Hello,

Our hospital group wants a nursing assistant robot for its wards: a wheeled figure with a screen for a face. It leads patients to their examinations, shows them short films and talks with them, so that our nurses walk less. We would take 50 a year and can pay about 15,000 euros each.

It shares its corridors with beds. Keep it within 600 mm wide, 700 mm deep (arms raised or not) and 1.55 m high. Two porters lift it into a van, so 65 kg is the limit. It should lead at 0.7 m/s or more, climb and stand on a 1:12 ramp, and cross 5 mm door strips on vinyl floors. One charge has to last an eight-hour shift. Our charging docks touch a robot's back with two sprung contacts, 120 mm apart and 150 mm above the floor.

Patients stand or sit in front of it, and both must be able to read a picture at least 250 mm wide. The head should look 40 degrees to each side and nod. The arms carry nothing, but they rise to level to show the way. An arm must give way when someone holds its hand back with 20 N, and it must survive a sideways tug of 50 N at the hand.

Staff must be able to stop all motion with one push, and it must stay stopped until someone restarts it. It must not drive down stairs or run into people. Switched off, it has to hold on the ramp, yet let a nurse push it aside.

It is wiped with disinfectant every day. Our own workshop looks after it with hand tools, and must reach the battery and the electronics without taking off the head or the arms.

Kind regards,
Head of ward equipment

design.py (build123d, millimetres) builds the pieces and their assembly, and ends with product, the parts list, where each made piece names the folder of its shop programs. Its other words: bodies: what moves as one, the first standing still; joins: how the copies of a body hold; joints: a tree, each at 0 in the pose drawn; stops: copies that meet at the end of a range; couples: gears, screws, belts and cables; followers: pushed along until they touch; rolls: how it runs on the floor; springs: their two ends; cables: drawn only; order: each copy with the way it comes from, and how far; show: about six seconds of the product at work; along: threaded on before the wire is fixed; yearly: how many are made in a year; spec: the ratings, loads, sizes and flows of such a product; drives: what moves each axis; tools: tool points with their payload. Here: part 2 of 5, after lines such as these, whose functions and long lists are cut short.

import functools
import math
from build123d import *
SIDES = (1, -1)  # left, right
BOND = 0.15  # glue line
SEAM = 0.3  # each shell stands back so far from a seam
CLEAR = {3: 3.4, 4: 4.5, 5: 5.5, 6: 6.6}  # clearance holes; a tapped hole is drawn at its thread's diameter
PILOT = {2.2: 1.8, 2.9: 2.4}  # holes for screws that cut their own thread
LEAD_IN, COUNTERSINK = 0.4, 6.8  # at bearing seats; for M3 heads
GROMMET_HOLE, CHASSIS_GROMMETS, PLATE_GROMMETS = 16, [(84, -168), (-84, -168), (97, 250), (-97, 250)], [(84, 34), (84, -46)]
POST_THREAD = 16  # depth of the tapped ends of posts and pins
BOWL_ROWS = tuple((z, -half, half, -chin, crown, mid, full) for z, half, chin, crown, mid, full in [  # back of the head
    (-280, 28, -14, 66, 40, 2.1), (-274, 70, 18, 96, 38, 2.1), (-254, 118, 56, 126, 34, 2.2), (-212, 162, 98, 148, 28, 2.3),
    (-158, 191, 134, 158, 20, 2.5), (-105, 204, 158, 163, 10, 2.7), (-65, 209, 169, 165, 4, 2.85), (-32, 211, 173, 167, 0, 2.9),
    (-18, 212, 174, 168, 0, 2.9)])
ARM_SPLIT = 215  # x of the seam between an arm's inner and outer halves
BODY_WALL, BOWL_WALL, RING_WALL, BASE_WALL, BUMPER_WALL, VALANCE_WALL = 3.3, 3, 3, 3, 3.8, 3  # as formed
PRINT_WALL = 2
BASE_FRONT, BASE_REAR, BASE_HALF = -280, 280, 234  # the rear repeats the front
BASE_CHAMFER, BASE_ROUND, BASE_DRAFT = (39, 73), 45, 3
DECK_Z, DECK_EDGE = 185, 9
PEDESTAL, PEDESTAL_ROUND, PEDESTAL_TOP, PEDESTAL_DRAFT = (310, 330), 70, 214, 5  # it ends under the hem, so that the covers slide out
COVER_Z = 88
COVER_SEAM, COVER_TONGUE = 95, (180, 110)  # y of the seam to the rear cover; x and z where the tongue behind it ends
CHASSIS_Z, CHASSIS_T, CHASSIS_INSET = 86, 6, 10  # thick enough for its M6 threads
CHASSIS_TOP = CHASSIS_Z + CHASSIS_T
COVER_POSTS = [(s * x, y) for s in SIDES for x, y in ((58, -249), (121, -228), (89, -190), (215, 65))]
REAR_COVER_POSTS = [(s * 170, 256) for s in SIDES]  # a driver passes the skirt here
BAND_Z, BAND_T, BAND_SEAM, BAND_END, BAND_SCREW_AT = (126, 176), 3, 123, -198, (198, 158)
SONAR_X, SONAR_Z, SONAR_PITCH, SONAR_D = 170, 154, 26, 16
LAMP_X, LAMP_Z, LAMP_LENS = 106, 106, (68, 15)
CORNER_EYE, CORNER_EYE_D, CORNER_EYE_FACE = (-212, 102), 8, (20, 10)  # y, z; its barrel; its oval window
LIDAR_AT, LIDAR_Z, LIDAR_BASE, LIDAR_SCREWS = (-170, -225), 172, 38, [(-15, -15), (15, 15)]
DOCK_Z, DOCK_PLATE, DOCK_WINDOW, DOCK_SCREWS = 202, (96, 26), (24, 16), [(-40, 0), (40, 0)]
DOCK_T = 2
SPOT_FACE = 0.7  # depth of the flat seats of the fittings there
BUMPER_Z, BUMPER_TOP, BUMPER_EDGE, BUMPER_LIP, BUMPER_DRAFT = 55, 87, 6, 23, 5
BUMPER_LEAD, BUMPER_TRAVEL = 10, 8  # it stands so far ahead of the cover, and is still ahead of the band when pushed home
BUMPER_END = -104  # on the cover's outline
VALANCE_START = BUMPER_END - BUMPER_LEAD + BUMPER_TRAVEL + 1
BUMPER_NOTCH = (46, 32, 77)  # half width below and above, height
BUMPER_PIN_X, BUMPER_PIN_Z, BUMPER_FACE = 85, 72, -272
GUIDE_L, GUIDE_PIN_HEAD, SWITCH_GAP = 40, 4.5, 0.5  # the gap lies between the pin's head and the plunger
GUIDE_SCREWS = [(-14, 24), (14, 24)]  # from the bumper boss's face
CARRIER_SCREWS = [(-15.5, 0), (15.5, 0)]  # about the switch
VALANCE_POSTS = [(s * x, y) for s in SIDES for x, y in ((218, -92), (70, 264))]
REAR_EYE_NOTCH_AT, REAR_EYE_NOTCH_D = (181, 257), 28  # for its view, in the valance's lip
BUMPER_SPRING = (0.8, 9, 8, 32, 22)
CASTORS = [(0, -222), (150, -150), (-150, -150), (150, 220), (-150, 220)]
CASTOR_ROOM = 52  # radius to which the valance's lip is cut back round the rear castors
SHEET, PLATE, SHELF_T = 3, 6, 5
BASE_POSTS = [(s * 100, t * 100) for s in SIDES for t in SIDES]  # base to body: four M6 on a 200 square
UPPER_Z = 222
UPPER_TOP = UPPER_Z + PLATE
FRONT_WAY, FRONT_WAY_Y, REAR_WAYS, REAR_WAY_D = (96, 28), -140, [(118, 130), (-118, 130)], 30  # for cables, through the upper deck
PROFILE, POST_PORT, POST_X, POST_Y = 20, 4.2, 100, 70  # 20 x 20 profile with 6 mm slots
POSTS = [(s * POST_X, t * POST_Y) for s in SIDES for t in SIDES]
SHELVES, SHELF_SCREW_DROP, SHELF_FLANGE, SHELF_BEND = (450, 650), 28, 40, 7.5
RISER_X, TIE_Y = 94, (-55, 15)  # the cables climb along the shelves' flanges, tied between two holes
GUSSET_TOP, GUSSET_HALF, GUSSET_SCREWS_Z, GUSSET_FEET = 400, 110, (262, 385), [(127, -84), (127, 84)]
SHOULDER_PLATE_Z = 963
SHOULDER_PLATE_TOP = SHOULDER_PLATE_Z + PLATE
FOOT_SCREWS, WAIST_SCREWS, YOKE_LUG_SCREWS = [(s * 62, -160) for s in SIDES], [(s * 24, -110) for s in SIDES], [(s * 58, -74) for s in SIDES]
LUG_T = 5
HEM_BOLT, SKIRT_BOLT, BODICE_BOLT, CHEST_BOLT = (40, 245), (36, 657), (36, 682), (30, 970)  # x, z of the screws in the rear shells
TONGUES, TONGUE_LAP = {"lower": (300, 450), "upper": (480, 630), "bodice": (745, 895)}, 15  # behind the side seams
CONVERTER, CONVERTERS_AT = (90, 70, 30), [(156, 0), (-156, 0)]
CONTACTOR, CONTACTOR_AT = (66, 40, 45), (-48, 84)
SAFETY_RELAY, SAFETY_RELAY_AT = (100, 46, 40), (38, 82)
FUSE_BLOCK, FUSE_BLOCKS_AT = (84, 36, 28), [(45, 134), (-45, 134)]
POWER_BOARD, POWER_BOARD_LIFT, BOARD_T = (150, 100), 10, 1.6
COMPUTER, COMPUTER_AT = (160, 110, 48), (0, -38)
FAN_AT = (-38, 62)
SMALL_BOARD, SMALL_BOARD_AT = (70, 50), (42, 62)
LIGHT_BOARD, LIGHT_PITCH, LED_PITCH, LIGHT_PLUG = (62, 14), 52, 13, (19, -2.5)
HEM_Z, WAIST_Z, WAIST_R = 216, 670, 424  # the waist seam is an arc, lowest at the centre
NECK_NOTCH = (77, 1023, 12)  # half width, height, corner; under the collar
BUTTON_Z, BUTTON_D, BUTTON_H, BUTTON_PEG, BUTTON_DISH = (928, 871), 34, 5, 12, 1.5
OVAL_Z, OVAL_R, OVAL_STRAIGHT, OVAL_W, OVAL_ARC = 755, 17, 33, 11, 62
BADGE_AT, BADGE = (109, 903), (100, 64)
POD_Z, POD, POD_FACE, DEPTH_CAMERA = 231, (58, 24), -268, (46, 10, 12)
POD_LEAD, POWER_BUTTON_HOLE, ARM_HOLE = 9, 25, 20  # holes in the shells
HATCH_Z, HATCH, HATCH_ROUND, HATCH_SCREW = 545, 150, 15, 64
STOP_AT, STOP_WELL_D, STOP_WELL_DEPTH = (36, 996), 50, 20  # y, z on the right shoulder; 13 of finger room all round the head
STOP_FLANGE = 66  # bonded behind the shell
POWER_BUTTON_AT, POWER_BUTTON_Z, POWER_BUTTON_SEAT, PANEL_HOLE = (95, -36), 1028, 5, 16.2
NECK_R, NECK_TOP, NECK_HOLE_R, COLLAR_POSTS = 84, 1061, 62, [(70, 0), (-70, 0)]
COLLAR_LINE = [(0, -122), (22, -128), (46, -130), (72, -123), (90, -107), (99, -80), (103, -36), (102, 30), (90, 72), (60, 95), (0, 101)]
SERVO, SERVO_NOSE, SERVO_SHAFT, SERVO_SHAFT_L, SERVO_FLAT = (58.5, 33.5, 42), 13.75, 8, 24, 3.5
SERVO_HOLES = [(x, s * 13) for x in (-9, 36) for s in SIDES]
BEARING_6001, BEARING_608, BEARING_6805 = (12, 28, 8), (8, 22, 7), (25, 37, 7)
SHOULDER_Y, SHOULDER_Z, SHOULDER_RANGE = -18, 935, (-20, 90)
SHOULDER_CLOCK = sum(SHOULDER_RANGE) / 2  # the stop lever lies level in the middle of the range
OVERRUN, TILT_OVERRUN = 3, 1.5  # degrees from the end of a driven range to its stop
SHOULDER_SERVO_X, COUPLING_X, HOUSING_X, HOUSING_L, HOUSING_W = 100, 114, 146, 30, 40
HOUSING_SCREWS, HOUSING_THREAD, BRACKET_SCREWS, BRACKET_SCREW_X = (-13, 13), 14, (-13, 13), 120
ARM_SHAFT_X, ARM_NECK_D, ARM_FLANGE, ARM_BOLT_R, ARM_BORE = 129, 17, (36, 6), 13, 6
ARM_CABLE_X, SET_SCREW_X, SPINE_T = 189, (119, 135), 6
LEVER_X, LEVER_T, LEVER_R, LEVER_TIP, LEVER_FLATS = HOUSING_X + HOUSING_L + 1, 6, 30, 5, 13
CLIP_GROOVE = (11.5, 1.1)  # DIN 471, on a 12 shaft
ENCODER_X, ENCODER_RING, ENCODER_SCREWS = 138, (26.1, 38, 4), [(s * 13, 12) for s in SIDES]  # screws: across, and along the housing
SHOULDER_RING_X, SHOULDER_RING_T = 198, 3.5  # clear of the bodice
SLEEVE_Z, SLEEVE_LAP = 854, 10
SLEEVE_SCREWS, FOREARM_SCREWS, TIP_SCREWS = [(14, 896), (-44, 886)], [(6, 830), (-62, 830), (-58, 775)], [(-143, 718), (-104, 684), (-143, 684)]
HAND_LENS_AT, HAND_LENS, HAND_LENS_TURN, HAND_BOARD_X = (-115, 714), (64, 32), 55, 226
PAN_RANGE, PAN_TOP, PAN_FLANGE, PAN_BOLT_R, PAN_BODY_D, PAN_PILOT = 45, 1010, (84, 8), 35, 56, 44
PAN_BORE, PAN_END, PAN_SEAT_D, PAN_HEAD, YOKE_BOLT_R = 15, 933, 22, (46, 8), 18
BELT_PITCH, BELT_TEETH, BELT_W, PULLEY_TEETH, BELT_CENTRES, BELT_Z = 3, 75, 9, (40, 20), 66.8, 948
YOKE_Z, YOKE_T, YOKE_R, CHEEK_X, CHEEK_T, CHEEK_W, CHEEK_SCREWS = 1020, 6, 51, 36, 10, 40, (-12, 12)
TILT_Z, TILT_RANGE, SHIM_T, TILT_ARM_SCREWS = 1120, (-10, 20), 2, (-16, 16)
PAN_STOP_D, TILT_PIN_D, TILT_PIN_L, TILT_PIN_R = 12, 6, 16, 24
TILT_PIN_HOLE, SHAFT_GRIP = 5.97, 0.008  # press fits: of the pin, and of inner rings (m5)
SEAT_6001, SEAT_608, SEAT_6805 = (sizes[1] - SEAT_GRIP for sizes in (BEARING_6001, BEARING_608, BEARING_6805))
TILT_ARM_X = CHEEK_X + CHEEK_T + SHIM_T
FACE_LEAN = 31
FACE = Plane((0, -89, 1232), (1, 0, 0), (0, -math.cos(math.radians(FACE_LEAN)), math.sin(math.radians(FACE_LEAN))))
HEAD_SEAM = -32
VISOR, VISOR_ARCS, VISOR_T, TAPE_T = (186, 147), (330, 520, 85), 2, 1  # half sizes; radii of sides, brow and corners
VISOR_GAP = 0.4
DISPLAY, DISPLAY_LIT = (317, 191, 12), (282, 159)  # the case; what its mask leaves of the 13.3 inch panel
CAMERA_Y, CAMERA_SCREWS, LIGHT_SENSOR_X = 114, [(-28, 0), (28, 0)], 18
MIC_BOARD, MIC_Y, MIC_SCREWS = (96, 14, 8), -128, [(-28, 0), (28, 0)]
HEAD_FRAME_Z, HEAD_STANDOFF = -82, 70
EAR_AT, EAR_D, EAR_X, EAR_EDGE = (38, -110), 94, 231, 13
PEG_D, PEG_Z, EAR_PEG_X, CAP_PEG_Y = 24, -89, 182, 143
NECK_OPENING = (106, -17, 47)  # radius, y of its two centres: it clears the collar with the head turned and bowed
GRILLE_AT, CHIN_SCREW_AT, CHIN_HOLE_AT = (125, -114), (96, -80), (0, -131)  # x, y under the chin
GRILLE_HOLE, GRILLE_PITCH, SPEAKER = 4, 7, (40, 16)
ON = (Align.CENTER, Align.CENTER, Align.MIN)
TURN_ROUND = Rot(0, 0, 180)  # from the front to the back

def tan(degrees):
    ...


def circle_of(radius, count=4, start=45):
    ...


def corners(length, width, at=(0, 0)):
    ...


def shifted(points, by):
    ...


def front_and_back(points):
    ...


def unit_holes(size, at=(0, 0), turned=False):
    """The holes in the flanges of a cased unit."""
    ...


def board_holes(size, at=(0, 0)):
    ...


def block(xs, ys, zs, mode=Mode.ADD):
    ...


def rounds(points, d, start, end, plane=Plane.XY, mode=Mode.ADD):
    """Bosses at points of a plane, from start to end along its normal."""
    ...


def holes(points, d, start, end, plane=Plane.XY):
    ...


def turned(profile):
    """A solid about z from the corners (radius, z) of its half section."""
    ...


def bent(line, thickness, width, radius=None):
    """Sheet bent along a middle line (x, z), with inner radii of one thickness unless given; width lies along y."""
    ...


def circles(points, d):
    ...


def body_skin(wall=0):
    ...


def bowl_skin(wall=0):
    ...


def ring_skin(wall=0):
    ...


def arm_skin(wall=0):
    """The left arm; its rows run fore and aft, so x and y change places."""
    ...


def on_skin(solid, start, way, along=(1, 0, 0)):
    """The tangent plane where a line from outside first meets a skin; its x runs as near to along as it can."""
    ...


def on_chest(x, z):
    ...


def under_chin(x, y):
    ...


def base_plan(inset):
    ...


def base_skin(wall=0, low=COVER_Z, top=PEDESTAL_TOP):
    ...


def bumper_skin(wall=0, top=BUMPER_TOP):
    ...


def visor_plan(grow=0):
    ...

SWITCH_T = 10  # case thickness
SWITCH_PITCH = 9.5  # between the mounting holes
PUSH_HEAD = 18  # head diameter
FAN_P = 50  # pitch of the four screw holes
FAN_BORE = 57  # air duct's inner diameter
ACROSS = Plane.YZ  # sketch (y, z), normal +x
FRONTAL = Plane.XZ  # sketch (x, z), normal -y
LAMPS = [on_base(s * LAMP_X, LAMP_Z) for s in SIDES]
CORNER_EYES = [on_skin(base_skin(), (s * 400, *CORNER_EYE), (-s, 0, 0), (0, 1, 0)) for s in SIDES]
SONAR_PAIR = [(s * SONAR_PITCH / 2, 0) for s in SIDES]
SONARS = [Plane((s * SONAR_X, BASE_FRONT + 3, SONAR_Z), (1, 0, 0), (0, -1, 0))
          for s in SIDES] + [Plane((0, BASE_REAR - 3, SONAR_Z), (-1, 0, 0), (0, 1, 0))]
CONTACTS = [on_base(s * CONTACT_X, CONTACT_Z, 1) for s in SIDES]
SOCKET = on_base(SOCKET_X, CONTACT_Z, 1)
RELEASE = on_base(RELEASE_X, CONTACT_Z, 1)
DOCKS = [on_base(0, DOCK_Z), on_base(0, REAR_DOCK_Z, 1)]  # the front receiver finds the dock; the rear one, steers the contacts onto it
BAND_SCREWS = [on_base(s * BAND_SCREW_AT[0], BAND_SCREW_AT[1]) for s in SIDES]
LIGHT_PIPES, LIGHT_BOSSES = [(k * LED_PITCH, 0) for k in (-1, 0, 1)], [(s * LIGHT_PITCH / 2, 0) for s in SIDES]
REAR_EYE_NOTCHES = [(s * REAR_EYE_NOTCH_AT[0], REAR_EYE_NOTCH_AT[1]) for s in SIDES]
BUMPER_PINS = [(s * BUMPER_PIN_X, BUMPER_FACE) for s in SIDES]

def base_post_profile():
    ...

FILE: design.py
def make_base_post():
    length = UPPER_Z - CHASSIS_TOP
    with BuildPart() as post:
        add(turned(base_post_profile()))
        holes([(0, 0)], 6, 0, POST_THREAD)
        holes([(0, 0)], 6, length - POST_THREAD, length)
    return post.part


# ---------------------------------------------------------------- base: covers


def dock_holes(plane):
    return [(plane, [(0, 0)], 14), (plane, DOCK_SCREWS, CLEAR[3])]


def base_cover_holes():
    """Each wall hole: its plane, its places there, its diameter."""
    return ([(p, LIGHT_PIPES + LIGHT_BOSSES, 8) for p in LAMPS] + [(p, SONAR_PAIR, SONAR_D + 0.2) for p in SONARS[:2]]
            + [(p, [(0, 0)], CORNER_EYE_D + 0.2) for p in CORNER_EYES] + [(p, [(0, 0)], PILOT[2.9]) for p in BAND_SCREWS]
            + dock_holes(DOCKS[0]) + [(Plane.XY.offset(DECK_Z), COVER_POSTS, CLEAR[4])])


def rear_cover_holes():
    return ([(SONARS[2], SONAR_PAIR, SONAR_D + 0.2), (SOCKET, [(0, 0)], 12.2), (RELEASE, [(0, 0)], PANEL_HOLE)]
            + [(p, [(0, 0)], CLEAR[6]) for p in CONTACTS] + dock_holes(DOCKS[1]) + [(Plane.XY.offset(DECK_Z), REAR_COVER_POSTS, CLEAR[4])])


def rear_cover_seats():
    return [(SOCKET, [(0, 0)], 15), (RELEASE, [(0, 0)], 20), *[(p, [(0, 0)], 24) for p in CONTACTS], (DOCKS[1], DOCK_SCREWS, 8)]


def lidar_opening():
    with BuildSketch(Plane.XY.offset(DECK_Z)) as opening:
        with Locations(LIDAR_AT):
            RectangleRounded(LIDAR_BASE + 2, LIDAR_BASE + 2, 3.5)
    return opening.sketch


@functools.cache
def base_shell():
    with BuildPart() as shell:
        add(base_skin())
        add(base_skin(BASE_WALL, COVER_Z - 1, PEDESTAL_TOP + 1), mode=Mode.SUBTRACT)
    return shell.part


def make_base_cover():  # it slides off forward once the lidar is lifted out
    with BuildPart() as cover:
        add(base_shell())
        split(bisect_by=FRONTAL.offset(SEAM - COVER_SEAM))
        extrude(lidar_opening(), -BASE_WALL - 1, mode=Mode.SUBTRACT)
        for plane, points, d in base_cover_holes():
            holes(points, d, -12, 2, plane)
    return cover.part


def make_rear_cover():  # it slides off backward, and opens the way to battery and wheel driver
    with BuildPart() as cover:
        add(base_shell())
        split(bisect_by=FRONTAL.offset(-SEAM - COVER_SEAM), keep=Keep.BOTTOM)
        for plane, points, d in rear_cover_holes():
            holes(points, d, -12, 2, plane)
        for plane, points, d in rear_cover_seats():
            holes(points, d, -SPOT_FACE, 2, plane)
    return cover.part


def make_cover_tongue():  # bonded in the rear cover, it laps under the base cover's edge; about y = 0
    with BuildPart() as strip:
        block((COVER_TONGUE[0], BASE_HALF), (-TONGUE_LAP, TONGUE_LAP), (COVER_TONGUE[1], DECK_Z))
        add(base_skin(BASE_WALL + BOND), mode=Mode.INTERSECT)
        add(base_skin(BASE_WALL + 3), mode=Mode.SUBTRACT)
    return strip.part


def make_band_panel():
    with BuildPart() as panel:
        with BuildSketch():
            RectangleRounded(2 * BAND_SEAM - 1, BAND_Z[1] - BAND_Z[0], 1)
        extrude(amount=BAND_T)
    return panel.part


@functools.cache
def make_left_band_corner():
    low, high = BAND_Z
    with BuildPart() as corner:
        extrude(Pos(0, 0, low) * base_plan((low - COVER_Z) * tan(BASE_DRAFT) - BAND_T - BOND), high - low, taper=BASE_DRAFT)
        block((BAND_SEAM + 0.5, 300), (-300, BAND_END), BAND_Z, Mode.INTERSECT)
        with BuildSketch(ACROSS.offset(200)):  # the end is cut back below
            Polygon((BAND_END + 1, low + 16), (BAND_END - 15, low - 1), (BAND_END + 1, low - 1), align=None)
        extrude(amount=50, mode=Mode.SUBTRACT)
        with BuildPart(mode=Mode.SUBTRACT):  # sunk panels: round the transducers, and on the slant
            with BuildSketch(FRONTAL.offset(200)):
                with Locations((SONAR_X - 3, SONAR_Z - 2)):
                    RectangleRounded(70, 34, 3)
            extrude(amount=100)
            with BuildSketch(ACROSS.offset(205)):
                with Locations((-234, SONAR_Z - 2)):
                    RectangleRounded(32, 30, 3)
            extrude(amount=50)
            extrude(Pos(0, 0, low) * base_plan((low - COVER_Z) * tan(BASE_DRAFT) - BAND_T / 2), high - low, taper=BASE_DRAFT, mode=Mode.SUBTRACT)
        add(base_skin(-BOND), mode=Mode.SUBTRACT)
        holes(SONAR_PAIR, SONAR_D + 0.6, -12, 8, SONARS[0])
        holes([(0, 0)], CLEAR[3], -1, BAND_T, BAND_SCREWS[0])
        holes([(0, 0)], 6, BAND_T / 2, 2 * BAND_T, BAND_SCREWS[0])  # seat of the screw's head
    return corner.part


def make_right_band_corner():
    return mirror(make_left_band_corner(), Plane.YZ)


def make_base_lens():
    with BuildPart() as lens:
        with BuildSketch():
            SlotOverall(*LAMP_LENS)
        extrude(amount=1.5)
        chamfer(lens.edges().group_by(Axis.Z)[-1], 0.6)
        rounds(LIGHT_PIPES, 7.6, -BASE_WALL - 1, 0)
        rounds(LIGHT_BOSSES, 7.6, -8, 0)
        holes(LIGHT_BOSSES, PILOT[2.2], -8, -1)
    return lens.part


def make_dock_plate():
    with BuildPart() as plate:
        with BuildSketch():
            RectangleRounded(*DOCK_PLATE, 3)
            Rectangle(*DOCK_WINDOW, mode=Mode.SUBTRACT)
            circles(DOCK_SCREWS, CLEAR[3])
        extrude(amount=DOCK_T)
    return plate.part


def make_dock_window():
    with BuildPart() as window:
        Box(DOCK_WINDOW[0] - 0.3, DOCK_WINDOW[1] - 0.3, DOCK_T, align=ON)
    return window.part


def charge_contact_profile():
    return [(0, -18), (2.4, -18), (3, -17.4), (3, -3), (2.3, -2.3), (2.3, 0), (11, 0), (11, 2), (10, 3), (0, 3)]


def make_charge_contact():
    return turned(charge_contact_profile())


def bumper_ring(wall):
    with BuildPart() as ring:
        add(bumper_skin())
        add(bumper_skin(wall, BUMPER_TOP + 1), mode=Mode.SUBTRACT)
        extrude(Pos(0, 0, BUMPER_Z) * base_plan(BUMPER_LIP), 2 * wall, both=True, mode=Mode.SUBTRACT)
    return ring.part


def bumper_notch():  # for the front castor
    below, above, high = BUMPER_NOTCH
    with BuildSketch(FRONTAL.offset(240)) as notch:
        Polygon((-below, BUMPER_Z - 8), (below, BUMPER_Z - 8), (below, BUMPER_Z), (above, high), (-above, high), (-below, BUMPER_Z), align=None)
        fillet(notch.vertices(), 3.5)
    return notch.sketch


def make_bumper():  # on the cover's outline; it is fitted further ahead by its lead
    with BuildPart() as bumper:
        add(bumper_ring(BUMPER_WALL))
        split(bisect_by=FRONTAL.offset(-BUMPER_END))
        extrude(bumper_notch(), 50, mode=Mode.SUBTRACT)
    return bumper.part


def make_valance():
    with BuildPart() as valance:
        add(bumper_ring(VALANCE_WALL))
        split(bisect_by=FRONTAL.offset(-VALANCE_START), keep=Keep.BOTTOM)
        holes(CASTORS[3:], 2 * CASTOR_ROOM, 0, BUMPER_TOP)
        holes(REAR_EYE_NOTCHES, REAR_EYE_NOTCH_D, 0, BUMPER_TOP)
        holes(VALANCE_POSTS, CLEAR[4], 0, BUMPER_Z + 2 * VALANCE_WALL)
    return valance.part


def make_bumper_boss():  # bonded into the bumper: a pad for each guide pin, and a bar that stiffens it over the castor's notch
    face, top = BUMPER_FACE + BUMPER_LEAD, BUMPER_TOP - 3
    with BuildPart() as boss:
        for x, _ in BUMPER_PINS:
            block((x - 15, x + 15), (BASE_FRONT, face), (BUMPER_Z, top))
        block((-BUMPER_PIN_X, BUMPER_PIN_X), (BASE_FRONT, face), (BUMPER_NOTCH[2], top))
        add(bumper_skin(BUMPER_WALL + BOND), mode=Mode.INTERSECT)
        holes([(x, BUMPER_PIN_Z) for x, _ in BUMPER_PINS], 6, 0, 11, FRONTAL.offset(-face))
    return boss.part


SWITCH_Z = BUMPER_PIN_Z + SWITCH_T / 2
SWITCH_HOLES = [(s * SWITCH_PITCH / 2, 0) for s in SIDES]


def make_bumper_guide():  # y runs back from the bumper boss's face
    pin = [(0, BUMPER_PIN_Z)]
    with BuildPart() as guide:
        block((-9, 9), (BUMPER_TRAVEL, GUIDE_L), (BUMPER_PIN_Z - 9, CHASSIS_Z))
        block((-20, 20), (BUMPER_TRAVEL + 4, GUIDE_L - 4), (CHASSIS_Z - 6, CHASSIS_Z))
        with BuildSketch(FRONTAL):  # wider than high: struck at one corner, the bumper rocks about the far pin
            with Locations(*pin):
                SlotOverall(6.8, 6.3)
        extrude(amount=-GUIDE_L, mode=Mode.SUBTRACT)
        holes(pin, 10, -BUMPER_SPRING[4], 0, FRONTAL)  # spring pocket
        holes(GUIDE_SCREWS, CLEAR[4], BUMPER_Z, CHASSIS_Z)
    return guide.part


def make_switch_carrier():  # its slots set the plunger's gap to the guide pin
    with BuildPart() as carrier:
        with BuildSketch():
            RectangleRounded(43, 15, 3)
            circles(SWITCH_HOLES, PILOT[2.2])
            with Locations(*CARRIER_SCREWS):
                SlotOverall(CLEAR[4] + 3, CLEAR[4], rotation=90, mode=Mode.SUBTRACT)
        extrude(amount=CHASSIS_Z - SWITCH_Z)
    return carrier.part


# ---------------------------------------------------------------- frame

POWER_BOARD_HOLES = board_holes(POWER_BOARD)
UPPER_UNIT_HOLES = ([p for at in CONVERTERS_AT for p in unit_holes(CONVERTER, at, True)] + unit_holes(CONTACTOR, CONTACTOR_AT)
                    + unit_holes(SAFETY_RELAY, SAFETY_RELAY_AT) + [p for at in FUSE_BLOCKS_AT for p in unit_holes(FUSE_BLOCK, at)])
SHELF_HOLES_Z = [z - SHELF_SCREW_DROP - UPPER_TOP for z in SHELVES]  # up a post
PAN_SERVO = Plane((0, BELT_CENTRES, SHOULDER_PLATE_TOP), (1, 0, 0), (0, 0, -1))
PAN_SERVO_HOLES = shifted(SERVO_HOLES, (0, BELT_CENTRES))
PAN_STOP_AT = (0, -PAN_BOLT_R)
HOUSING_HOLES = [(s * (HOUSING_X + HOUSING_L / 2), SHOULDER_Y + y) for s in SIDES for y in HOUSING_SCREWS]
BRACKET_HOLES = [(s * BRACKET_SCREW_X, SHOULDER_Y + y) for s in SIDES for y in BRACKET_SCREWS]


def make_upper_deck():
    with BuildPart() as deck:
        with BuildSketch(Plane.XY.offset(UPPER_Z)):
            RectangleRounded(410, 410, 125)
            with Locations((0, FRONT_WAY_Y)):
                SlotOverall(*FRONT_WAY, mode=Mode.SUBTRACT)
            circles(REAR_WAYS, REAR_WAY_D)
            circles(COVER_POSTS[2::4], 10)  # a driver reaches two cover screws through these
            circles(BASE_POSTS, CLEAR[6])
            circles(POSTS, CLEAR[5])
            circles(front_and_back(GUSSET_FEET), 5)
            circles(front_and_back(FOOT_SCREWS) + UPPER_UNIT_HOLES, 4)
            circles(POWER_BOARD_HOLES, 3)
        extrude(amount=PLATE)
    return deck.part


def profile_outline():
    half, slot = PROFILE / 2, [(3.1, 10), (3.1, 8.2), (5.5, 8.2), (5.5, 6.6), (2.8, 3.9)]
    side = [(half, half - 0.5), (half - 0.5, half), *slot, *[(-x, y) for x, y in slot[::-1]]]
    return [p for c, s in ((1, 0), (0, 1), (-1, 0), (0, -1)) for p in [(c * x - s * y, s * x + c * y) for x, y in side]]


def make_frame_post():
    length = SHOULDER_PLATE_Z - UPPER_TOP
    with BuildPart() as post:
        with BuildSketch():
            Polygon(*profile_outline(), align=None)
            Circle(POST_PORT / 2, mode=Mode.SUBTRACT)
        extrude(amount=length)
        holes([(0, 0)], 5, 0, POST_THREAD)
        holes([(0, 0)], 5, length - POST_THREAD, length)
        holes([(0, z) for z in SHELF_HOLES_Z], CLEAR[5], -PROFILE, PROFILE, ACROSS)  # the shelves are screwed on from outside
    return post.part


def make_gusset():  # braces two posts on the deck; the same piece on both sides
    web, foot, top = POST_X + (PROFILE + SHEET) / 2, UPPER_TOP + SHEET / 2, POST_Y + PROFILE / 2
    with BuildPart() as gusset:
        add(bent([(web, GUSSET_TOP), (web, foot), (GUSSET_FEET[0][0] + 10, foot)], SHEET, 2 * GUSSET_HALF))
        with BuildSketch(ACROSS):
            side = [(GUSSET_HALF, UPPER_Z), (GUSSET_HALF, UPPER_TOP + 20), (top, GUSSET_TOP)]
            Polygon(*side, *[(-y, z) for y, z in side[::-1]], align=None)
            with Locations((0, UPPER_Z)):  # clears a converter and its plugs
                RectangleRounded(CONVERTER[0] + 10, 130, 15, mode=Mode.SUBTRACT)
            circles([(s * POST_Y, z) for s in SIDES for z in GUSSET_SCREWS_Z], CLEAR[5])
        extrude(amount=2 * POST_X, mode=Mode.INTERSECT)
        holes(GUSSET_FEET, CLEAR[5], UPPER_Z, UPPER_TOP + SHEET)
    return gusset.part


def make_shelf():
    side, drop = POST_X - PROFILE / 2 - SHELF_T / 2, -SHELF_SCREW_DROP
    with BuildPart() as shelf:
        add(bent([(-side, -SHELF_FLANGE), (-side, -SHELF_T / 2), (side, -SHELF_T / 2), (side, -SHELF_FLANGE)], SHELF_T, 240, SHELF_BEND))
        for s in SIDES:
            holes([(t * POST_Y, drop) for t in SIDES], 5, 0, s * POST_X, ACROSS)
            holes([(s * y, drop) for y in TIE_Y], 6, 0, s * POST_X, ACROSS)
        holes([FAN_AT], FAN_BORE, -SHELF_T, 0)
        holes(unit_holes(COMPUTER, COMPUTER_AT) + corners(FAN_P, FAN_P, FAN_AT) + front_and_back(WAIST_SCREWS), 4, -SHELF_T, 0)
        holes(board_holes(SMALL_BOARD, SMALL_BOARD_AT), 3, -SHELF_T, 0)
    return shelf.part


def make_shoulder_plate():
    tip, ear, side = LEVER_X + LEVER_T + 1, HOUSING_W / 2 + 3, POST_X + PROFILE / 2 + 1
    half = [(side, -92), (side, SHOULDER_Y - ear), (tip, SHOULDER_Y - ear), (tip, SHOULDER_Y + ear), (side, SHOULDER_Y + ear), (side, 92)]
    with BuildPart() as plate:
        with BuildSketch(Plane.XY.offset(SHOULDER_PLATE_Z)) as outline:
            Polygon(*half, *[(-x, y) for x, y in half[::-1]], align=None)
            fillet(outline.vertices(), 5)
            Circle(PAN_PILOT / 2 + 0.15, mode=Mode.SUBTRACT)
            with Locations(*PAN_SERVO_HOLES):  # the servo slides back to tighten the belt
                SlotOverall(7.5, 4.3, rotation=90, mode=Mode.SUBTRACT)
            circles([(0, BELT_CENTRES)], 14)
            circles(PLATE_GROMMETS, GROMMET_HOLE)
            circles(POSTS + circle_of(PAN_BOLT_R) + HOUSING_HOLES, CLEAR[5])  # neck: four M5 on a 70 circle
            circles([PAN_STOP_AT], CLEAR[6])
            circles(BRACKET_HOLES + COLLAR_POSTS + front_and_back(YOKE_LUG_SCREWS), 4)
        extrude(amount=PLATE)
    return plate.part


# ---------------------------------------------------------------- body shells; rear pieces are drawn facing -y and turned round

BUTTONS = [on_chest(0, z) for z in BUTTON_Z]
HATCH_SCREWS = [on_chest(x, z) for x, z in corners(2 * HATCH_SCREW, 2 * HATCH_SCREW, (0, HATCH_Z))]
STOP_WELL = on_skin(body_skin(), (400, -STOP_AT[0], STOP_AT[1]), (-1, 0, 0), (0, 1, 0))
POD_SEAT = on_chest(0, POD_Z + 2)
HEM_BOLTS, SKIRT_BOLTS, BODICE_BOLTS, CHEST_BOLTS = ([on_chest(s * x, z) for s in SIDES] for x, z in (HEM_BOLT, SKIRT_BOLT, BODICE_BOLT, CHEST_BOLT))
CHEST_BOARD_Y = -156


def waist(grow):
    with BuildSketch(FRONTAL) as arc:
        with Locations((0, WAIST_Z + WAIST_R)):
            Circle(WAIST_R + grow)
    return arc.sketch


def hatch_plan(grow):
    with BuildSketch(FRONTAL) as plan:
        with Locations((0, HATCH_Z)):
            RectangleRounded(HATCH + 2 * grow, HATCH + 2 * grow, max(HATCH_ROUND + grow, 3))
    return plan.sketch


def oval_line(side):
    """The middle line of one half of the chest light."""
    rise = OVAL_STRAIGHT / 2
    with BuildLine() as line:
        Line((side * OVAL_R, OVAL_Z - rise), (side * OVAL_R, OVAL_Z + rise))
        for s in SIDES:
            CenterArc((0, OVAL_Z + s * rise), OVAL_R, 90 - side * 90, side * s * OVAL_ARC)
    return line.wire()


def oval_plan(width):
    with BuildSketch(FRONTAL) as plan:
        for side in SIDES:
            SlotArc(oval_line(side), width)
    return plan.sketch


@functools.cache
def body_shell():
    with BuildPart() as shell:
        add(body_skin())
        split(bisect_by=FRONTAL.offset(SEAM))
        split(bisect_by=Plane.XY.offset(HEM_Z))
        add(body_skin(BODY_WALL), mode=Mode.SUBTRACT)
    return shell.part


@functools.cache
def skirt_half():
    with BuildPart() as skirt:
        add(body_shell())
        extrude(waist(SEAM), 300, both=True, mode=Mode.SUBTRACT)
    return skirt.part


def neck_notch():
    half, high, corner = NECK_NOTCH
    with BuildSketch(FRONTAL) as notch:
        with Locations((0, high)):
            RectangleRounded(2 * half, 30, corner, align=(Align.CENTER, Align.MIN))
    return notch.sketch


@functools.cache
def bodice_half():
    with BuildPart() as bodice:
        add(body_shell())
        extrude(waist(-SEAM), 300, both=True, mode=Mode.INTERSECT)
        extrude(neck_notch(), 300, both=True, mode=Mode.SUBTRACT)
    return bodice.part


def make_front_skirt():
    with BuildPart() as skirt:
        add(skirt_half())
        holes([(0, 0)], POD_LEAD, -8, 2, POD_SEAT)  # lead of the depth camera
    return skirt.part


def make_rear_skirt():
    with BuildPart() as skirt:
        add(skirt_half())
        extrude(hatch_plan(0), 300, mode=Mode.SUBTRACT)
        for plane in HEM_BOLTS + SKIRT_BOLTS:
            holes([(0, 0)], CLEAR[4], -8, 2, plane)
    return skirt.part


def make_front_bodice():
    with BuildPart() as bodice:
        add(bodice_half())
        extrude(oval_plan(OVAL_W), 300, mode=Mode.SUBTRACT)
        for plane in BUTTONS:
            holes([(0, 0)], BUTTON_PEG, -8, 2, plane)
        with BuildSketch(ACROSS):  # open to the seam: the shell slides on over the fitted arms' shafts
            with Locations((0, SHOULDER_Z)):
                SlotCenterToCenter(-2 * SHOULDER_Y, ARM_HOLE)
        extrude(amount=210, both=True, mode=Mode.SUBTRACT)
        holes([POWER_BUTTON_AT], POWER_BUTTON_HOLE, PAN_TOP, NECK_TOP)
    return bodice.part


def make_rear_bodice():
    with BuildPart() as bodice:
        add(bodice_half())
        holes([(0, 0)], STOP_WELL_D, -STOP_WELL_DEPTH, 2, STOP_WELL)
        for plane in BODICE_BOLTS + CHEST_BOLTS:
            holes([(0, 0)], CLEAR[4], -8, 2, plane)
    return bodice.part


def make_stop_well():
    floor, wall = -STOP_WELL_DEPTH, PRINT_WALL
    with BuildPart() as well:
        rounds([(0, 0)], STOP_FLANGE, floor, 5, STOP_WELL)
        add(body_skin(BODY_WALL + 3), mode=Mode.SUBTRACT)
        rounds([(0, 0)], STOP_WELL_D + 2 * wall, floor - wall, 5, STOP_WELL)
        add(body_skin(BODY_WALL + BOND), mode=Mode.INTERSECT)
        holes([(0, 0)], STOP_WELL_D, floor, 6, STOP_WELL)
        holes([(0, 0)], PANEL_HOLE, floor - wall, 0, STOP_WELL)
    return well.part


def lug(screws, seat, pad_half, pad_z, bolts):
    """A pad behind a shell, and a ribbed leg for each screw, which stands on the frame at height seat.

    A front shell is bonded to the pad. A rear shell is screwed to inserts in it, and comes off from outside.
    """
    with BuildPart() as solid:
        block((-pad_half, pad_half), (-300, -80), pad_z)
        add(body_skin(BODY_WALL + 3), mode=Mode.SUBTRACT)
        for x, y in screws:
            block((x - 7, x + 7), (-300, y + 7), (seat, seat + LUG_T))
            with BuildSketch(ACROSS.offset(x)):
                Polygon((-300, seat + LUG_T), (y - 7, seat + LUG_T), (y - 20, seat + 18), (-300, seat + 18), align=None)
            extrude(amount=1.5, both=True)
        for plane in bolts:
            rounds([(0, 0)], 11, -13.5, -2, plane)
        add(body_skin(BODY_WALL + BOND), mode=Mode.INTERSECT)
        holes(screws, CLEAR[4], seat, seat + LUG_T)
        for plane in bolts:
            holes([(0, 0)], 5, -11.5, 0, plane)
    return solid.part


def make_hem_lug():
    with BuildPart() as hem:
        add(lug(FOOT_SCREWS, UPPER_TOP, 72, (UPPER_TOP, UPPER_TOP + 30), HEM_BOLTS))
        holes([(0, 0)], POD_LEAD + 2, -10, 0, POD_SEAT)
    return hem.part


def make_waist_lug():  # its pad reaches over the seam and holds the bodice's edge
    return lug(WAIST_SCREWS, SHELVES[1], 45, (SHELVES[1] - 5, WAIST_Z + 21), SKIRT_BOLTS + BODICE_BOLTS)


def make_chest_lug():
    return lug(YOKE_LUG_SCREWS, SHOULDER_PLATE_TOP, 68, (SHOULDER_PLATE_Z - 14, SHOULDER_PLATE_TOP + 18), CHEST_BOLTS)


def tongue(heights):
    """Bonded behind one shell at the side seam; it laps behind the other and keeps the two edges flush."""
    with BuildPart() as strip:
        block((170, 300), (-TONGUE_LAP, 0), heights)
        add(body_skin(BODY_WALL + BOND), mode=Mode.INTERSECT)
        add(body_skin(BODY_WALL + 3), mode=Mode.SUBTRACT)
        mirror(about=FRONTAL)
    return strip.part


def make_lower_tongue():
    return tongue(TONGUES["lower"])


def make_upper_tongue():
    return tongue(TONGUES["upper"])


def make_bodice_tongue():
    return tongue(TONGUES["bodice"])


def make_hatch():
    with BuildPart() as hatch:
        extrude(hatch_plan(-0.5), 300)
        add(body_shell(), mode=Mode.INTERSECT)
        with BuildSketch(FRONTAL):  # vents
            with Locations((0, HATCH_Z)):
                with GridLocations(52, 12, 2, 8):
                    SlotOverall(44, 5)
        extrude(amount=300, mode=Mode.SUBTRACT)
        for plane in HATCH_SCREWS:
            holes([(0, 0)], CLEAR[3], -6, 2, plane)
    return hatch.part


def make_hatch_frame():
    with BuildPart() as frame:
        extrude(hatch_plan(10), 300)
        extrude(hatch_plan(-18), 300, mode=Mode.SUBTRACT)
        add(body_skin(BODY_WALL + 2.5), mode=Mode.SUBTRACT)
        for plane in HATCH_SCREWS:
            rounds([(0, 0)], 9, -11, 0, plane)
        add(body_skin(BODY_WALL + BOND), mode=Mode.INTERSECT)
        for plane in HATCH_SCREWS:
            holes([(0, 0)], 4, -9.5, 0, plane)
    return frame.part


def make_camera_pod():
    with BuildPart() as pod:
        with BuildSketch(FRONTAL.offset(-POD_FACE)):
            with Locations((0, POD_Z)):
                RectangleRounded(*POD, 8)
        extrude(amount=-60)
        fillet(pod.edges().group_by(Axis.Y)[0], 2)
        add(body_skin(-BOND), mode=Mode.SUBTRACT)
        with BuildSketch(FRONTAL.offset(-POD_FACE)):
            with Locations((0, POD_Z)):
                SlotOverall(DEPTH_CAMERA[0] + 0.3, DEPTH_CAMERA[1] + 0.3)
        extrude(amount=-DEPTH_CAMERA[2] - BOND, mode=Mode.SUBTRACT)
        holes([(0, POD_Z)], POD_LEAD, 220, 280, FRONTAL)
    return pod.part


def chest_button_profile():
    r, peg = BUTTON_D / 2, BUTTON_PEG / 2 - 0.05
    return [(0, -6), (peg - 0.5, -6), (peg, -5.5), (peg, 0), (r, 0), (r, BUTTON_H - 1.5), (r - 1.5, BUTTON_H), (r - 3, BUTTON_H),
            (r - 3 - BUTTON_DISH, BUTTON_H - BUTTON_DISH), (0, BUTTON_H - BUTTON_DISH)]


def make_chest_button():
    return turned(chest_button_profile())


CHEST_BOSSES = corners(2 * OVAL_R, LIGHT_PITCH, (0, OVAL_Z))

def make_chest_lens():
    with BuildPart() as lens:
        with BuildSketch(FRONTAL.offset(140)):  # flange behind the shell
            with Locations((0, OVAL_Z)):
                SlotOverall(2 * OVAL_R + OVAL_STRAIGHT + 24, 2 * OVAL_R + 24, rotation=90)
        extrude(amount=60)
        add(body_skin(BODY_WALL + BOND), mode=Mode.INTERSECT)
        with BuildPart():
            extrude(oval_plan(OVAL_W - 0.6), 300)
            add(body_skin(-0.5), mode=Mode.INTERSECT)
        add(body_skin(BODY_WALL + 2), mode=Mode.SUBTRACT)
        rounds(CHEST_BOSSES, 6, -CHEST_BOARD_Y, 167, FRONTAL)
        holes(CHEST_BOSSES, PILOT[2.2], -CHEST_BOARD_Y, 7 - CHEST_BOARD_Y, FRONTAL)
    return lens.part


def make_badge():
    with BuildPart() as badge:
        with BuildSketch(FRONTAL):
            with Locations(BADGE_AT):
                RectangleRounded(*BADGE, 3)
        extrude(amount=300)
        add(body_skin(-1.4), mode=Mode.INTERSECT)
        add(body_skin(-BOND), mode=Mode.SUBTRACT)
    return badge.part


def make_collar():
    wall, r = PRINT_WALL, NECK_R
    with BuildPart() as collar:
        for turn, side in ((Rot(), Keep.TOP), (TURN_ROUND, Keep.BOTTOM)):  # it lies on both halves of the bodice
            with BuildPart():
                with BuildSketch(Plane.XY.offset(SHOULDER_PLATE_TOP)):  # the bib
                    with BuildLine():
                        Spline(*COLLAR_LINE, tangents=((1, -0.5), (-1, 0)))
                        mirror(about=Plane.YZ)
                    make_face()
                extrude(amount=100, dir=(0, 0, 1))
                add(turn * body_skin(-1.8), mode=Mode.INTERSECT)
                with BuildSketch(Plane.XZ) as neck:  # flared at its foot
                    Polygon((0, 1000), (r + 5, 1000), (r + 5, 1027), (r, 1034), (r, NECK_TOP), (0, NECK_TOP), align=None)
                    fillet([v for v in neck.vertices() if v.X == r], 6)
                revolve(axis=Axis.Z)
                add(turn * body_skin(-BOND), mode=Mode.SUBTRACT)
                split(bisect_by=FRONTAL, keep=side)
        add(turned([(0, 990), (r - wall, 990), (r - wall, NECK_TOP - 6), (r - 6, NECK_TOP - wall), (NECK_HOLE_R, NECK_TOP - wall),
                    (NECK_HOLE_R, NECK_TOP), (0, NECK_TOP)]), mode=Mode.SUBTRACT)
        rounds([POWER_BUTTON_AT], POWER_BUTTON_HOLE - 0.6, POWER_BUTTON_Z - POWER_BUTTON_SEAT, POWER_BUTTON_Z)  # the nut stands free under it
        with BuildPart():  # it is sunk, so that the chin passes over it
            rounds([POWER_BUTTON_AT], POWER_BUTTON_HOLE - 0.6, POWER_BUTTON_Z - 1, NECK_TOP)
            add(body_skin(-1), mode=Mode.INTERSECT)
        holes([POWER_BUTTON_AT], PUSH_HEAD + 1, POWER_BUTTON_Z, POWER_BUTTON_Z + 8)
        holes([POWER_BUTTON_AT], PANEL_HOLE, PAN_TOP, POWER_BUTTON_Z)
        holes(COLLAR_POSTS, CLEAR[4], NECK_TOP - wall, NECK_TOP)
    return collar.part


# ---------------------------------------------------------------- shoulders, and arms


def make_servo_bracket():  # x runs outward from the servo's face
    top = SHOULDER_PLATE_Z - SHEET / 2
    with BuildPart() as bracket:
        add(bent([(SHEET / 2, SHOULDER_Z - 44), (SHEET / 2, top), (BRACKET_SCREW_X - SHOULDER_SERVO_X + 8, top)], SHEET, 44))
        holes([(0, SHOULDER_Z)], 14, 0, SHEET, ACROSS)
        holes([(y, SHOULDER_Z - x) for x, y in SERVO_HOLES], CLEAR[3], 0, SHEET, ACROSS)
        holes([(BRACKET_SCREW_X - SHOULDER_SERVO_X, y) for y in BRACKET_SCREWS], CLEAR[4], SHOULDER_Z, SHOULDER_PLATE_Z)
    return bracket.part


HOUSING_TOP, HOUSING_BORE = SHOULDER_Z - SHOULDER_PLATE_Z, 23


def make_shoulder_housing():  # z along the shaft, x downward
    wide = BEARING_6001[2]
    with BuildPart() as housing:
        block((HOUSING_TOP, HOUSING_W / 2), (-HOUSING_W / 2, HOUSING_W / 2), (0, HOUSING_L))
        holes([(0, 0)], HOUSING_BORE, 0, HOUSING_L)
        holes([(0, 0)], SEAT_6001, 0, wide)
        holes([(0, 0)], SEAT_6001, HOUSING_L - wide, HOUSING_L)
        chamfer([e for e in housing.edges().filter_by(GeomType.CIRCLE) if e.arc_center.Z in (0, HOUSING_L)], LEAD_IN)
        holes([(y, HOUSING_L / 2) for y in HOUSING_SCREWS], 5, HOUSING_TOP, HOUSING_TOP + HOUSING_THREAD, ACROSS)
        holes(ENCODER_SCREWS, 3, HOUSING_W / 2 - 9, HOUSING_W / 2, ACROSS)
    return housing.part


def arm_shaft_profile():
    """z from the inner end; the shoulder bears on the outer 6001's inner ring through a shim, and a circlip on the inner one's."""
    r, neck, (flange, thick), (groove, wide) = (BEARING_6001[0] + SHAFT_GRIP) / 2, ARM_NECK_D / 2, ARM_FLANGE, CLIP_GROOVE
    clip, step, end = HOUSING_X - ARM_SHAFT_X, LEVER_X - ARM_SHAFT_X, ARM_SPLIT - ARM_SHAFT_X
    return [(0, 0), (r - 0.5, 0), (r, 0.5), (r, clip - wide), (groove / 2, clip - wide), (groove / 2, clip), (r, clip), (r, step), (neck, step),
            (neck, end - thick), (flange / 2, end - thick), (flange / 2, end), (0, end)]


ARM_SHAFT_FLAT = (5.5, 12)  # from the axis, long
LEVER_SEAT_END = LEVER_X + LEVER_T + 0.2 - ARM_SHAFT_X


def make_arm_shaft():
    end, lead = ARM_SPLIT - ARM_SHAFT_X, ARM_CABLE_X - ARM_SHAFT_X
    with BuildPart() as shaft:
        add(turned(arm_shaft_profile()))
        block((ARM_SHAFT_FLAT[0], 10), (-10, 10), (0, ARM_SHAFT_FLAT[1]), Mode.SUBTRACT)
        holes([(0, 0)], ARM_BORE, lead - 4, end)
        holes([(0, lead)], ARM_BORE, 0, ARM_NECK_D, ACROSS)  # the hand light's lead leaves here
        for s in SIDES:  # flats for the stop lever
            block((s * LEVER_FLATS / 2, s * ARM_NECK_D), (-10, 10), (0, LEVER_SEAT_END), Mode.SUBTRACT)
        holes(circle_of(ARM_BOLT_R), 3, end - ARM_FLANGE[1], end)
    return shaft.part


def make_stop_lever():  # x points down in the middle of the range; at each end of it a tip meets the shoulder plate
    meets = math.degrees(math.acos((SHOULDER_PLATE_Z - SHOULDER_Z - LEVER_TIP) / LEVER_R))
    spread = 180 - meets - (SHOULDER_RANGE[1] - SHOULDER_CLOCK) - OVERRUN
    with BuildPart() as lever:
        with BuildSketch():
            Circle(15)
            for s in SIDES:
                with Locations(Rot(0, 0, s * spread)):
                    Polygon((0, -12), (LEVER_R, -LEVER_TIP), (LEVER_R, LEVER_TIP), (0, 12), align=None)
                with Locations(*circle_of(LEVER_R, 1, s * spread)):
                    Circle(LEVER_TIP)
            with BuildSketch(mode=Mode.SUBTRACT):
                Circle(ARM_NECK_D / 2 + 0.15)
                Rectangle(LEVER_FLATS + 0.2, 2 * ARM_NECK_D, mode=Mode.INTERSECT)
        extrude(amount=LEVER_T)
    return lever.part


SPINE_BOLTS = shifted(circle_of(ARM_BOLT_R, start=45 + SHOULDER_CLOCK), (SHOULDER_Y, SHOULDER_Z))


def make_arm_spine():  # x is fore and aft, y is up
    with BuildPart() as spine:
        with BuildSketch():
            with Locations((SHOULDER_Y, SHOULDER_Z)):
                Circle(ARM_FLANGE[0] / 2 + 1)
            with Locations(*SLEEVE_SCREWS, *FOREARM_SCREWS):
                Circle(8)
            Polygon((SHOULDER_Y - 16, SHOULDER_Z), SLEEVE_SCREWS[1], *FOREARM_SCREWS[1:], FOREARM_SCREWS[0], SLEEVE_SCREWS[0],
                    (SHOULDER_Y + 16, SHOULDER_Z), align=None)
            circles([(SHOULDER_Y, SHOULDER_Z)], ARM_BORE)  # the hand light's lead
            circles(SPINE_BOLTS + SLEEVE_SCREWS + FOREARM_SCREWS, CLEAR[3])
        extrude(amount=SPINE_T)
    return spine.part


def make_shoulder_ring():  # it grips the arm shaft and turns with it
    with BuildPart() as ring:
        Cylinder(17, SHOULDER_RING_T, align=ON)
        Hole(ARM_NECK_D / 2 - 0.02)
    return ring.part


ARM_SCREW_X = ARM_SPLIT - 2.5  # seat of the shell screws' heads
HAND = Plane((HAND_BOARD_X, *HAND_LENS_AT), (0, math.cos(math.radians(HAND_LENS_TURN)), math.sin(math.radians(HAND_LENS_TURN))), (1, 0, 0))


def arm_half(grow, zs, outer, on_spine, at_tip=()):
    """Half of a sleeve or forearm, with a boss at each screw."""
    with BuildPart() as half:
        block((ARM_SPLIT, 300) if outer else (190, ARM_SPLIT), (-200, 100), zs)
        add(arm_skin(PRINT_WALL - grow), mode=Mode.SUBTRACT)
        for points, start in ((on_spine, ARM_SPLIT + SPINE_T), (at_tip, ARM_SPLIT)):
            if points:
                rounds(points, 7 if outer else 9, *((start, 290) if outer else (195, ARM_SPLIT)), ACROSS)
        add(arm_skin(-grow), mode=Mode.INTERSECT)
        if outer:
            holes([*on_spine, *at_tip], PILOT[2.9], ARM_SPLIT, ARM_SCREW_X + 17, ACROSS)
        else:
            holes([*on_spine, *at_tip], CLEAR[3], 195, ARM_SPLIT, ACROSS)
            holes([*on_spine, *at_tip], 6.2, 195, ARM_SCREW_X, ACROSS)
    return half.part


@functools.cache
def make_left_outer_sleeve():
    return arm_half(PRINT_WALL + SEAM, (SLEEVE_Z, 990), True, SLEEVE_SCREWS)


@functools.cache
def make_left_inner_sleeve():
    with BuildPart() as sleeve:
        add(arm_half(PRINT_WALL + SEAM, (SLEEVE_Z, 990), False, SLEEVE_SCREWS))
        holes([(SHOULDER_Y, SHOULDER_Z)], ARM_NECK_D + 1, 195, ARM_SPLIT, ACROSS)
    return sleeve.part


@functools.cache
def make_left_outer_forearm():
    with BuildPart() as forearm:
        add(arm_half(0, (640, SLEEVE_Z + SLEEVE_LAP), True, FOREARM_SCREWS, TIP_SCREWS))
        with BuildSketch(HAND):
            Ellipse(HAND_LENS[0] / 2, HAND_LENS[1] / 2)
        extrude(amount=50, mode=Mode.SUBTRACT)
    return forearm.part


@functools.cache
def make_left_inner_forearm():
    with BuildPart() as forearm:
        add(arm_half(0, (640, SLEEVE_Z + SLEEVE_LAP), False, FOREARM_SCREWS, TIP_SCREWS))
        holes([(-96 + 8 * i + 4 * j, 730 + 7 * j) for j in range(6) for i in range(-2, 3)], 2.5, 195, ARM_SPLIT, ACROSS)  # perforated patch
    return forearm.part


@functools.cache
def make_left_hand_lens():
    with BuildPart() as lens:
        with BuildSketch(HAND):
            Ellipse(HAND_LENS[0] / 2 - BOND, HAND_LENS[1] / 2 - BOND)
        extrude(amount=50)
        add(arm_skin(PRINT_WALL + 1), mode=Mode.SUBTRACT)
        rounds(LIGHT_BOSSES, 6, BOARD_T, 50, HAND)
        add(arm_skin(-0.3), mode=Mode.INTERSECT)
        holes(LIGHT_BOSSES, PILOT[2.2], 0, 7.5, HAND)
    return lens.part


def make_right_outer_sleeve():
    return mirror(make_left_outer_sleeve(), Plane.YZ)


def make_right_inner_sleeve():
    return mirror(make_left_inner_sleeve(), Plane.YZ)


def make_right_outer_forearm():
    return mirror(make_left_outer_forearm(), Plane.YZ)


def make_right_inner_forearm():
    return mirror(make_left_inner_forearm(), Plane.YZ)


def make_right_hand_lens():
    return mirror(make_left_hand_lens(), Plane.YZ)


# ---------------------------------------------------------------- neck

PAN_LOWER_Z, PAN_UPPER_Z = SHOULDER_PLATE_Z, PAN_TOP - BEARING_6805[2]
CHEEK_HOLES = [(s * (CHEEK_X + CHEEK_T / 2), y) for s in SIDES for y in CHEEK_SCREWS]
TILT_ON_FACE = FACE.to_local_coords(Vector(0, 0, TILT_Z))
TILT_ARM_HOLES = [(s * (TILT_ARM_X + CHEEK_T / 2), TILT_ON_FACE.Y + y) for s in SIDES for y in TILT_ARM_SCREWS]


def pan_housing_profile():
    seat, wide, pilot, flange, body = SEAT_6805 / 2, BEARING_6805[2], PAN_PILOT / 2, PAN_FLANGE[0] / 2, PAN_BODY_D / 2
    top, shoulder = PAN_TOP - SHOULDER_PLATE_Z, PLATE + PAN_FLANGE[1]
    outside = [(pilot - 0.5, 0), (pilot, 0.5), (pilot, PLATE), (flange, PLATE), (flange, shoulder), (body, shoulder), (body, top - 0.5),
               (body - 0.5, top)]
    inside = [(seat + LEAD_IN, top), (seat, top - LEAD_IN), (seat, top - wide), (seat - 2, top - wide), (seat - 2, wide), (seat, wide),
              (seat, LEAD_IN), (seat + LEAD_IN, 0)]
    return outside, inside


def make_pan_housing():
    outside, inside = pan_housing_profile()
    with BuildPart() as housing:
        add(turned(outside + inside))
        holes(circle_of(PAN_BOLT_R), 5, PLATE, PLATE + PAN_FLANGE[1])
        holes([PAN_STOP_AT], CLEAR[6], PLATE, PLATE + PAN_FLANGE[1])
    return housing.part


def pan_shaft_profile():
    """z from the lower end: pulley seat, circlip groove, bearing seats, flange, and the pilot for the yoke."""
    seat, r, flange = PAN_SEAT_D / 2 - 0.02, (BEARING_6805[0] + SHAFT_GRIP) / 2, PAN_HEAD[0] / 2
    clip, top, yoke = PAN_LOWER_Z - PAN_END, PAN_TOP - PAN_END, YOKE_Z - PAN_END
    return [(seat - 0.5, 0), (seat, 0.5), (seat, clip - 6), (r - 0.5, clip - 6), (r, clip - 5.5), (r, clip - 1.3), (11.95, clip - 1.3), (11.95, clip),
            (r, clip),
            (r, top), (14.2, top), (14.2, yoke - PAN_HEAD[1]), (flange, yoke - PAN_HEAD[1]), (flange, yoke), (seat, yoke), (seat, yoke + 3.5),
            (seat - 0.5, yoke + 4)]


PAN_SHAFT_FLAT = (10.3, 9)  # from the axis, long


def make_pan_shaft():
    outside, yoke = pan_shaft_profile(), YOKE_Z - PAN_END
    with BuildPart() as shaft:
        add(turned([(PAN_BORE / 2, 0), *outside, (PAN_BORE / 2, outside[-1][1])]))
        block((PAN_SHAFT_FLAT[0], 15), (-10, 10), (0, PAN_SHAFT_FLAT[1]), Mode.SUBTRACT)
        holes(circle_of(YOKE_BOLT_R), 4, yoke - PAN_HEAD[1], yoke)
    return shaft.part


def pan_stop_profile():
    r, length = PAN_STOP_D / 2, YOKE_Z + YOKE_T - SHOULDER_PLATE_TOP - PAN_FLANGE[1]
    return [(0, length), (r - 0.5, length), (r, length - 0.5), (r, 0.3), (r - 0.3, 0), (0, 0)]


def make_pan_stop():
    with BuildPart() as post:
        add(turned(pan_stop_profile()))
        holes([(0, 0)], 6, 0, POST_THREAD)
    return post.part


def make_yoke_base():
    sweep = PAN_RANGE + OVERRUN + math.degrees(math.asin(PAN_STOP_D / 2 / PAN_BOLT_R))
    with BuildPart() as base:
        with BuildSketch():
            Circle(YOKE_R)
            with BuildSketch(mode=Mode.SUBTRACT):  # the stop post stands in this notch
                Polygon((0, 0), (-80 * tan(sweep), -80), (80 * tan(sweep), -80), align=None)
                Circle(PAN_BOLT_R - PAN_STOP_D / 2 - 1, mode=Mode.SUBTRACT)
            Circle(PAN_SEAT_D / 2 + 0.15, mode=Mode.SUBTRACT)
            circles(circle_of(YOKE_BOLT_R) + CHEEK_HOLES, CLEAR[4])
        extrude(amount=YOKE_T)
    return base.part


CHEEK_L = TILT_Z - YOKE_Z - YOKE_T


def make_yoke_cheek():  # about the tilt axis, x downward, z outward
    sweep = TILT_RANGE[1] - TILT_RANGE[0] + 2 * TILT_OVERRUN - math.degrees(1 / TILT_PIN_R)  # less the slot's 1 mm of room
    with BuildPart() as cheek:
        with BuildSketch():
            Circle(CHEEK_W / 2)
            Rectangle(CHEEK_L, CHEEK_W, align=(Align.MIN, Align.CENTER))
            Circle(9, mode=Mode.SUBTRACT)
            circles(SERVO_HOLES, CLEAR[3])
            SlotArc(CenterArc((0, 0), TILT_PIN_R, -sweep / 2, sweep), TILT_PIN_D + 1, mode=Mode.SUBTRACT)  # its ends stop the tilt pin
            with Locations((CHEEK_L - 34, 0)):
                SlotOverall(26, 16, mode=Mode.SUBTRACT)
        extrude(amount=CHEEK_T)
        holes([(0, 0)], SEAT_608, CHEEK_T - BEARING_608[2], CHEEK_T)
        chamfer(cheek.faces().sort_by(Axis.Z)[-1].edges().filter_by(lambda e: e.geom_type == GeomType.CIRCLE and e.radius == SEAT_608 / 2), LEAD_IN)
        holes([(y, CHEEK_T / 2) for y in CHEEK_SCREWS], 4, CHEEK_L - 14, CHEEK_L, ACROSS)
    return cheek.part


def tilt_axle_profile():
    r, length = (BEARING_608[0] + SHAFT_GRIP) / 2, BEARING_608[2] + SHIM_T + CHEEK_T + 1
    return [(0, length), (r - 0.5, length), (r, length - 0.5), (r, 0), (6, 0), (6, -3), (0, -3)]


def make_tilt_axle():
    return turned(tilt_axle_profile())


TILT_ARM_L, TILT_HUB_R = HEAD_FRAME_Z - TILT_ON_FACE.Z, 12
TILT_PIN_AT = circle_of(TILT_PIN_R, 1, 90 + FACE_LEAN + sum(TILT_RANGE) / 2)  # straight down in the middle of the range


def make_tilt_arm():  # about the tilt axis, x toward the face
    with BuildPart() as arm:
        with BuildSketch():
            Polygon((0, -TILT_HUB_R), (TILT_ARM_L - 18, -22), (TILT_ARM_L, -22), (TILT_ARM_L, 22), (TILT_ARM_L - 18, 22), (0, TILT_HUB_R), align=None)
            Circle(TILT_HUB_R)
            SlotCenterPoint(Vector(TILT_PIN_AT[0]) / 2, TILT_PIN_AT[0], 16)  # tail
            circles(TILT_PIN_AT, TILT_PIN_HOLE)
            Circle(SERVO_SHAFT / 2 + 0.01, mode=Mode.SUBTRACT)
        extrude(amount=CHEEK_T)
        holes([(y, CHEEK_T / 2) for y in TILT_ARM_SCREWS], 4, TILT_ARM_L - 13, TILT_ARM_L, ACROSS)
        holes([(0, CHEEK_T / 2)], 5, -TILT_HUB_R - 1, 0, ACROSS)  # set screw
    return arm.part


# ---------------------------------------------------------------- head

GRILLES = [under_chin(s * GRILLE_AT[0], GRILLE_AT[1]) for s in SIDES]
CHIN_SCREWS = [under_chin(s * CHIN_SCREW_AT[0], CHIN_SCREW_AT[1]) for s in SIDES]
CHIN_HOLE = under_chin(*CHIN_HOLE_AT)
GRILLE_HOLES = [(GRILLE_PITCH * (i + j / 2), GRILLE_PITCH * j * math.sqrt(3) / 2) for i in range(-2, 3) for j in range(-2, 3) if abs(i + j) < 3]
HEAD_VENTS = [(12 * i, 40 + 12 * j) for i in range(-3, 4) for j in (-1, 0, 1)]
PEG_SCREWS = [(s * EAR_PEG_X, EAR_AT[0]) for s in SIDES] + [(0, CAP_PEG_Y)]
CAMERA_HOLES, MIC_HOLES = shifted(CAMERA_SCREWS, (0, CAMERA_Y)), shifted(MIC_SCREWS, (0, MIC_Y))
UPRIGHT = FACE.location.inverse()  # from the robot's frame into the head's
FACE_PLATE_Z = -VISOR_T - TAPE_T - SHEET
SPEAKER_SEAT = -9


def neck_opening():
    radius, front, rear = NECK_OPENING
    with BuildSketch() as plan:
        with Locations((0, (front + rear) / 2)):
            SlotCenterToCenter(rear - front, 2 * radius, rotation=90)
    return plan.sketch


def bowl_holes():
    """Each hole: its plane, its places there, its diameter."""
    ears = [Plane((s * 205, EAR_AT[0], PEG_Z), z_dir=(s, 0, 0)) for s in SIDES]
    return ([(p, GRILLE_HOLES, GRILLE_HOLE) for p in GRILLES] + [(p, [(0, 0)], CLEAR[3]) for p in CHIN_SCREWS] + [(CHIN_HOLE, [(0, 0)], 6)]
            + [(p, [(0, 0)], PEG_D) for p in (*ears, Plane((0, 164, PEG_Z), z_dir=(0, 1, 0)))]
            + [(Plane((0, 0, BOWL_ROWS[0][0]), (-1, 0, 0), (0, 0, -1)), HEAD_VENTS, 5)])


def make_head_bowl():
    with BuildPart() as bowl:
        add(bowl_skin())
        split(bisect_by=Plane.XY.offset(HEAD_SEAM - SEAM), keep=Keep.BOTTOM)
        add(bowl_skin(BOWL_WALL), mode=Mode.SUBTRACT)
        add(UPRIGHT * extrude(Pos(0, 0, 1000) * neck_opening(), 120, mode=Mode.PRIVATE), mode=Mode.SUBTRACT)
        for plane, points, d in bowl_holes():
            holes(points, d, -12, 4, plane)
    return bowl.part


def make_face_ring():
    with BuildPart() as ring:
        add(ring_skin())
        split(bisect_by=Plane.XY.offset(HEAD_SEAM))
        add(ring_skin(RING_WALL), mode=Mode.SUBTRACT)
        extrude(visor_plan(VISOR_GAP), 10, both=True, mode=Mode.SUBTRACT)
    return ring.part


def display_window():
    RectangleRounded(DISPLAY[0] + 1, DISPLAY[1] + 1, 8.5, mode=Mode.SUBTRACT)
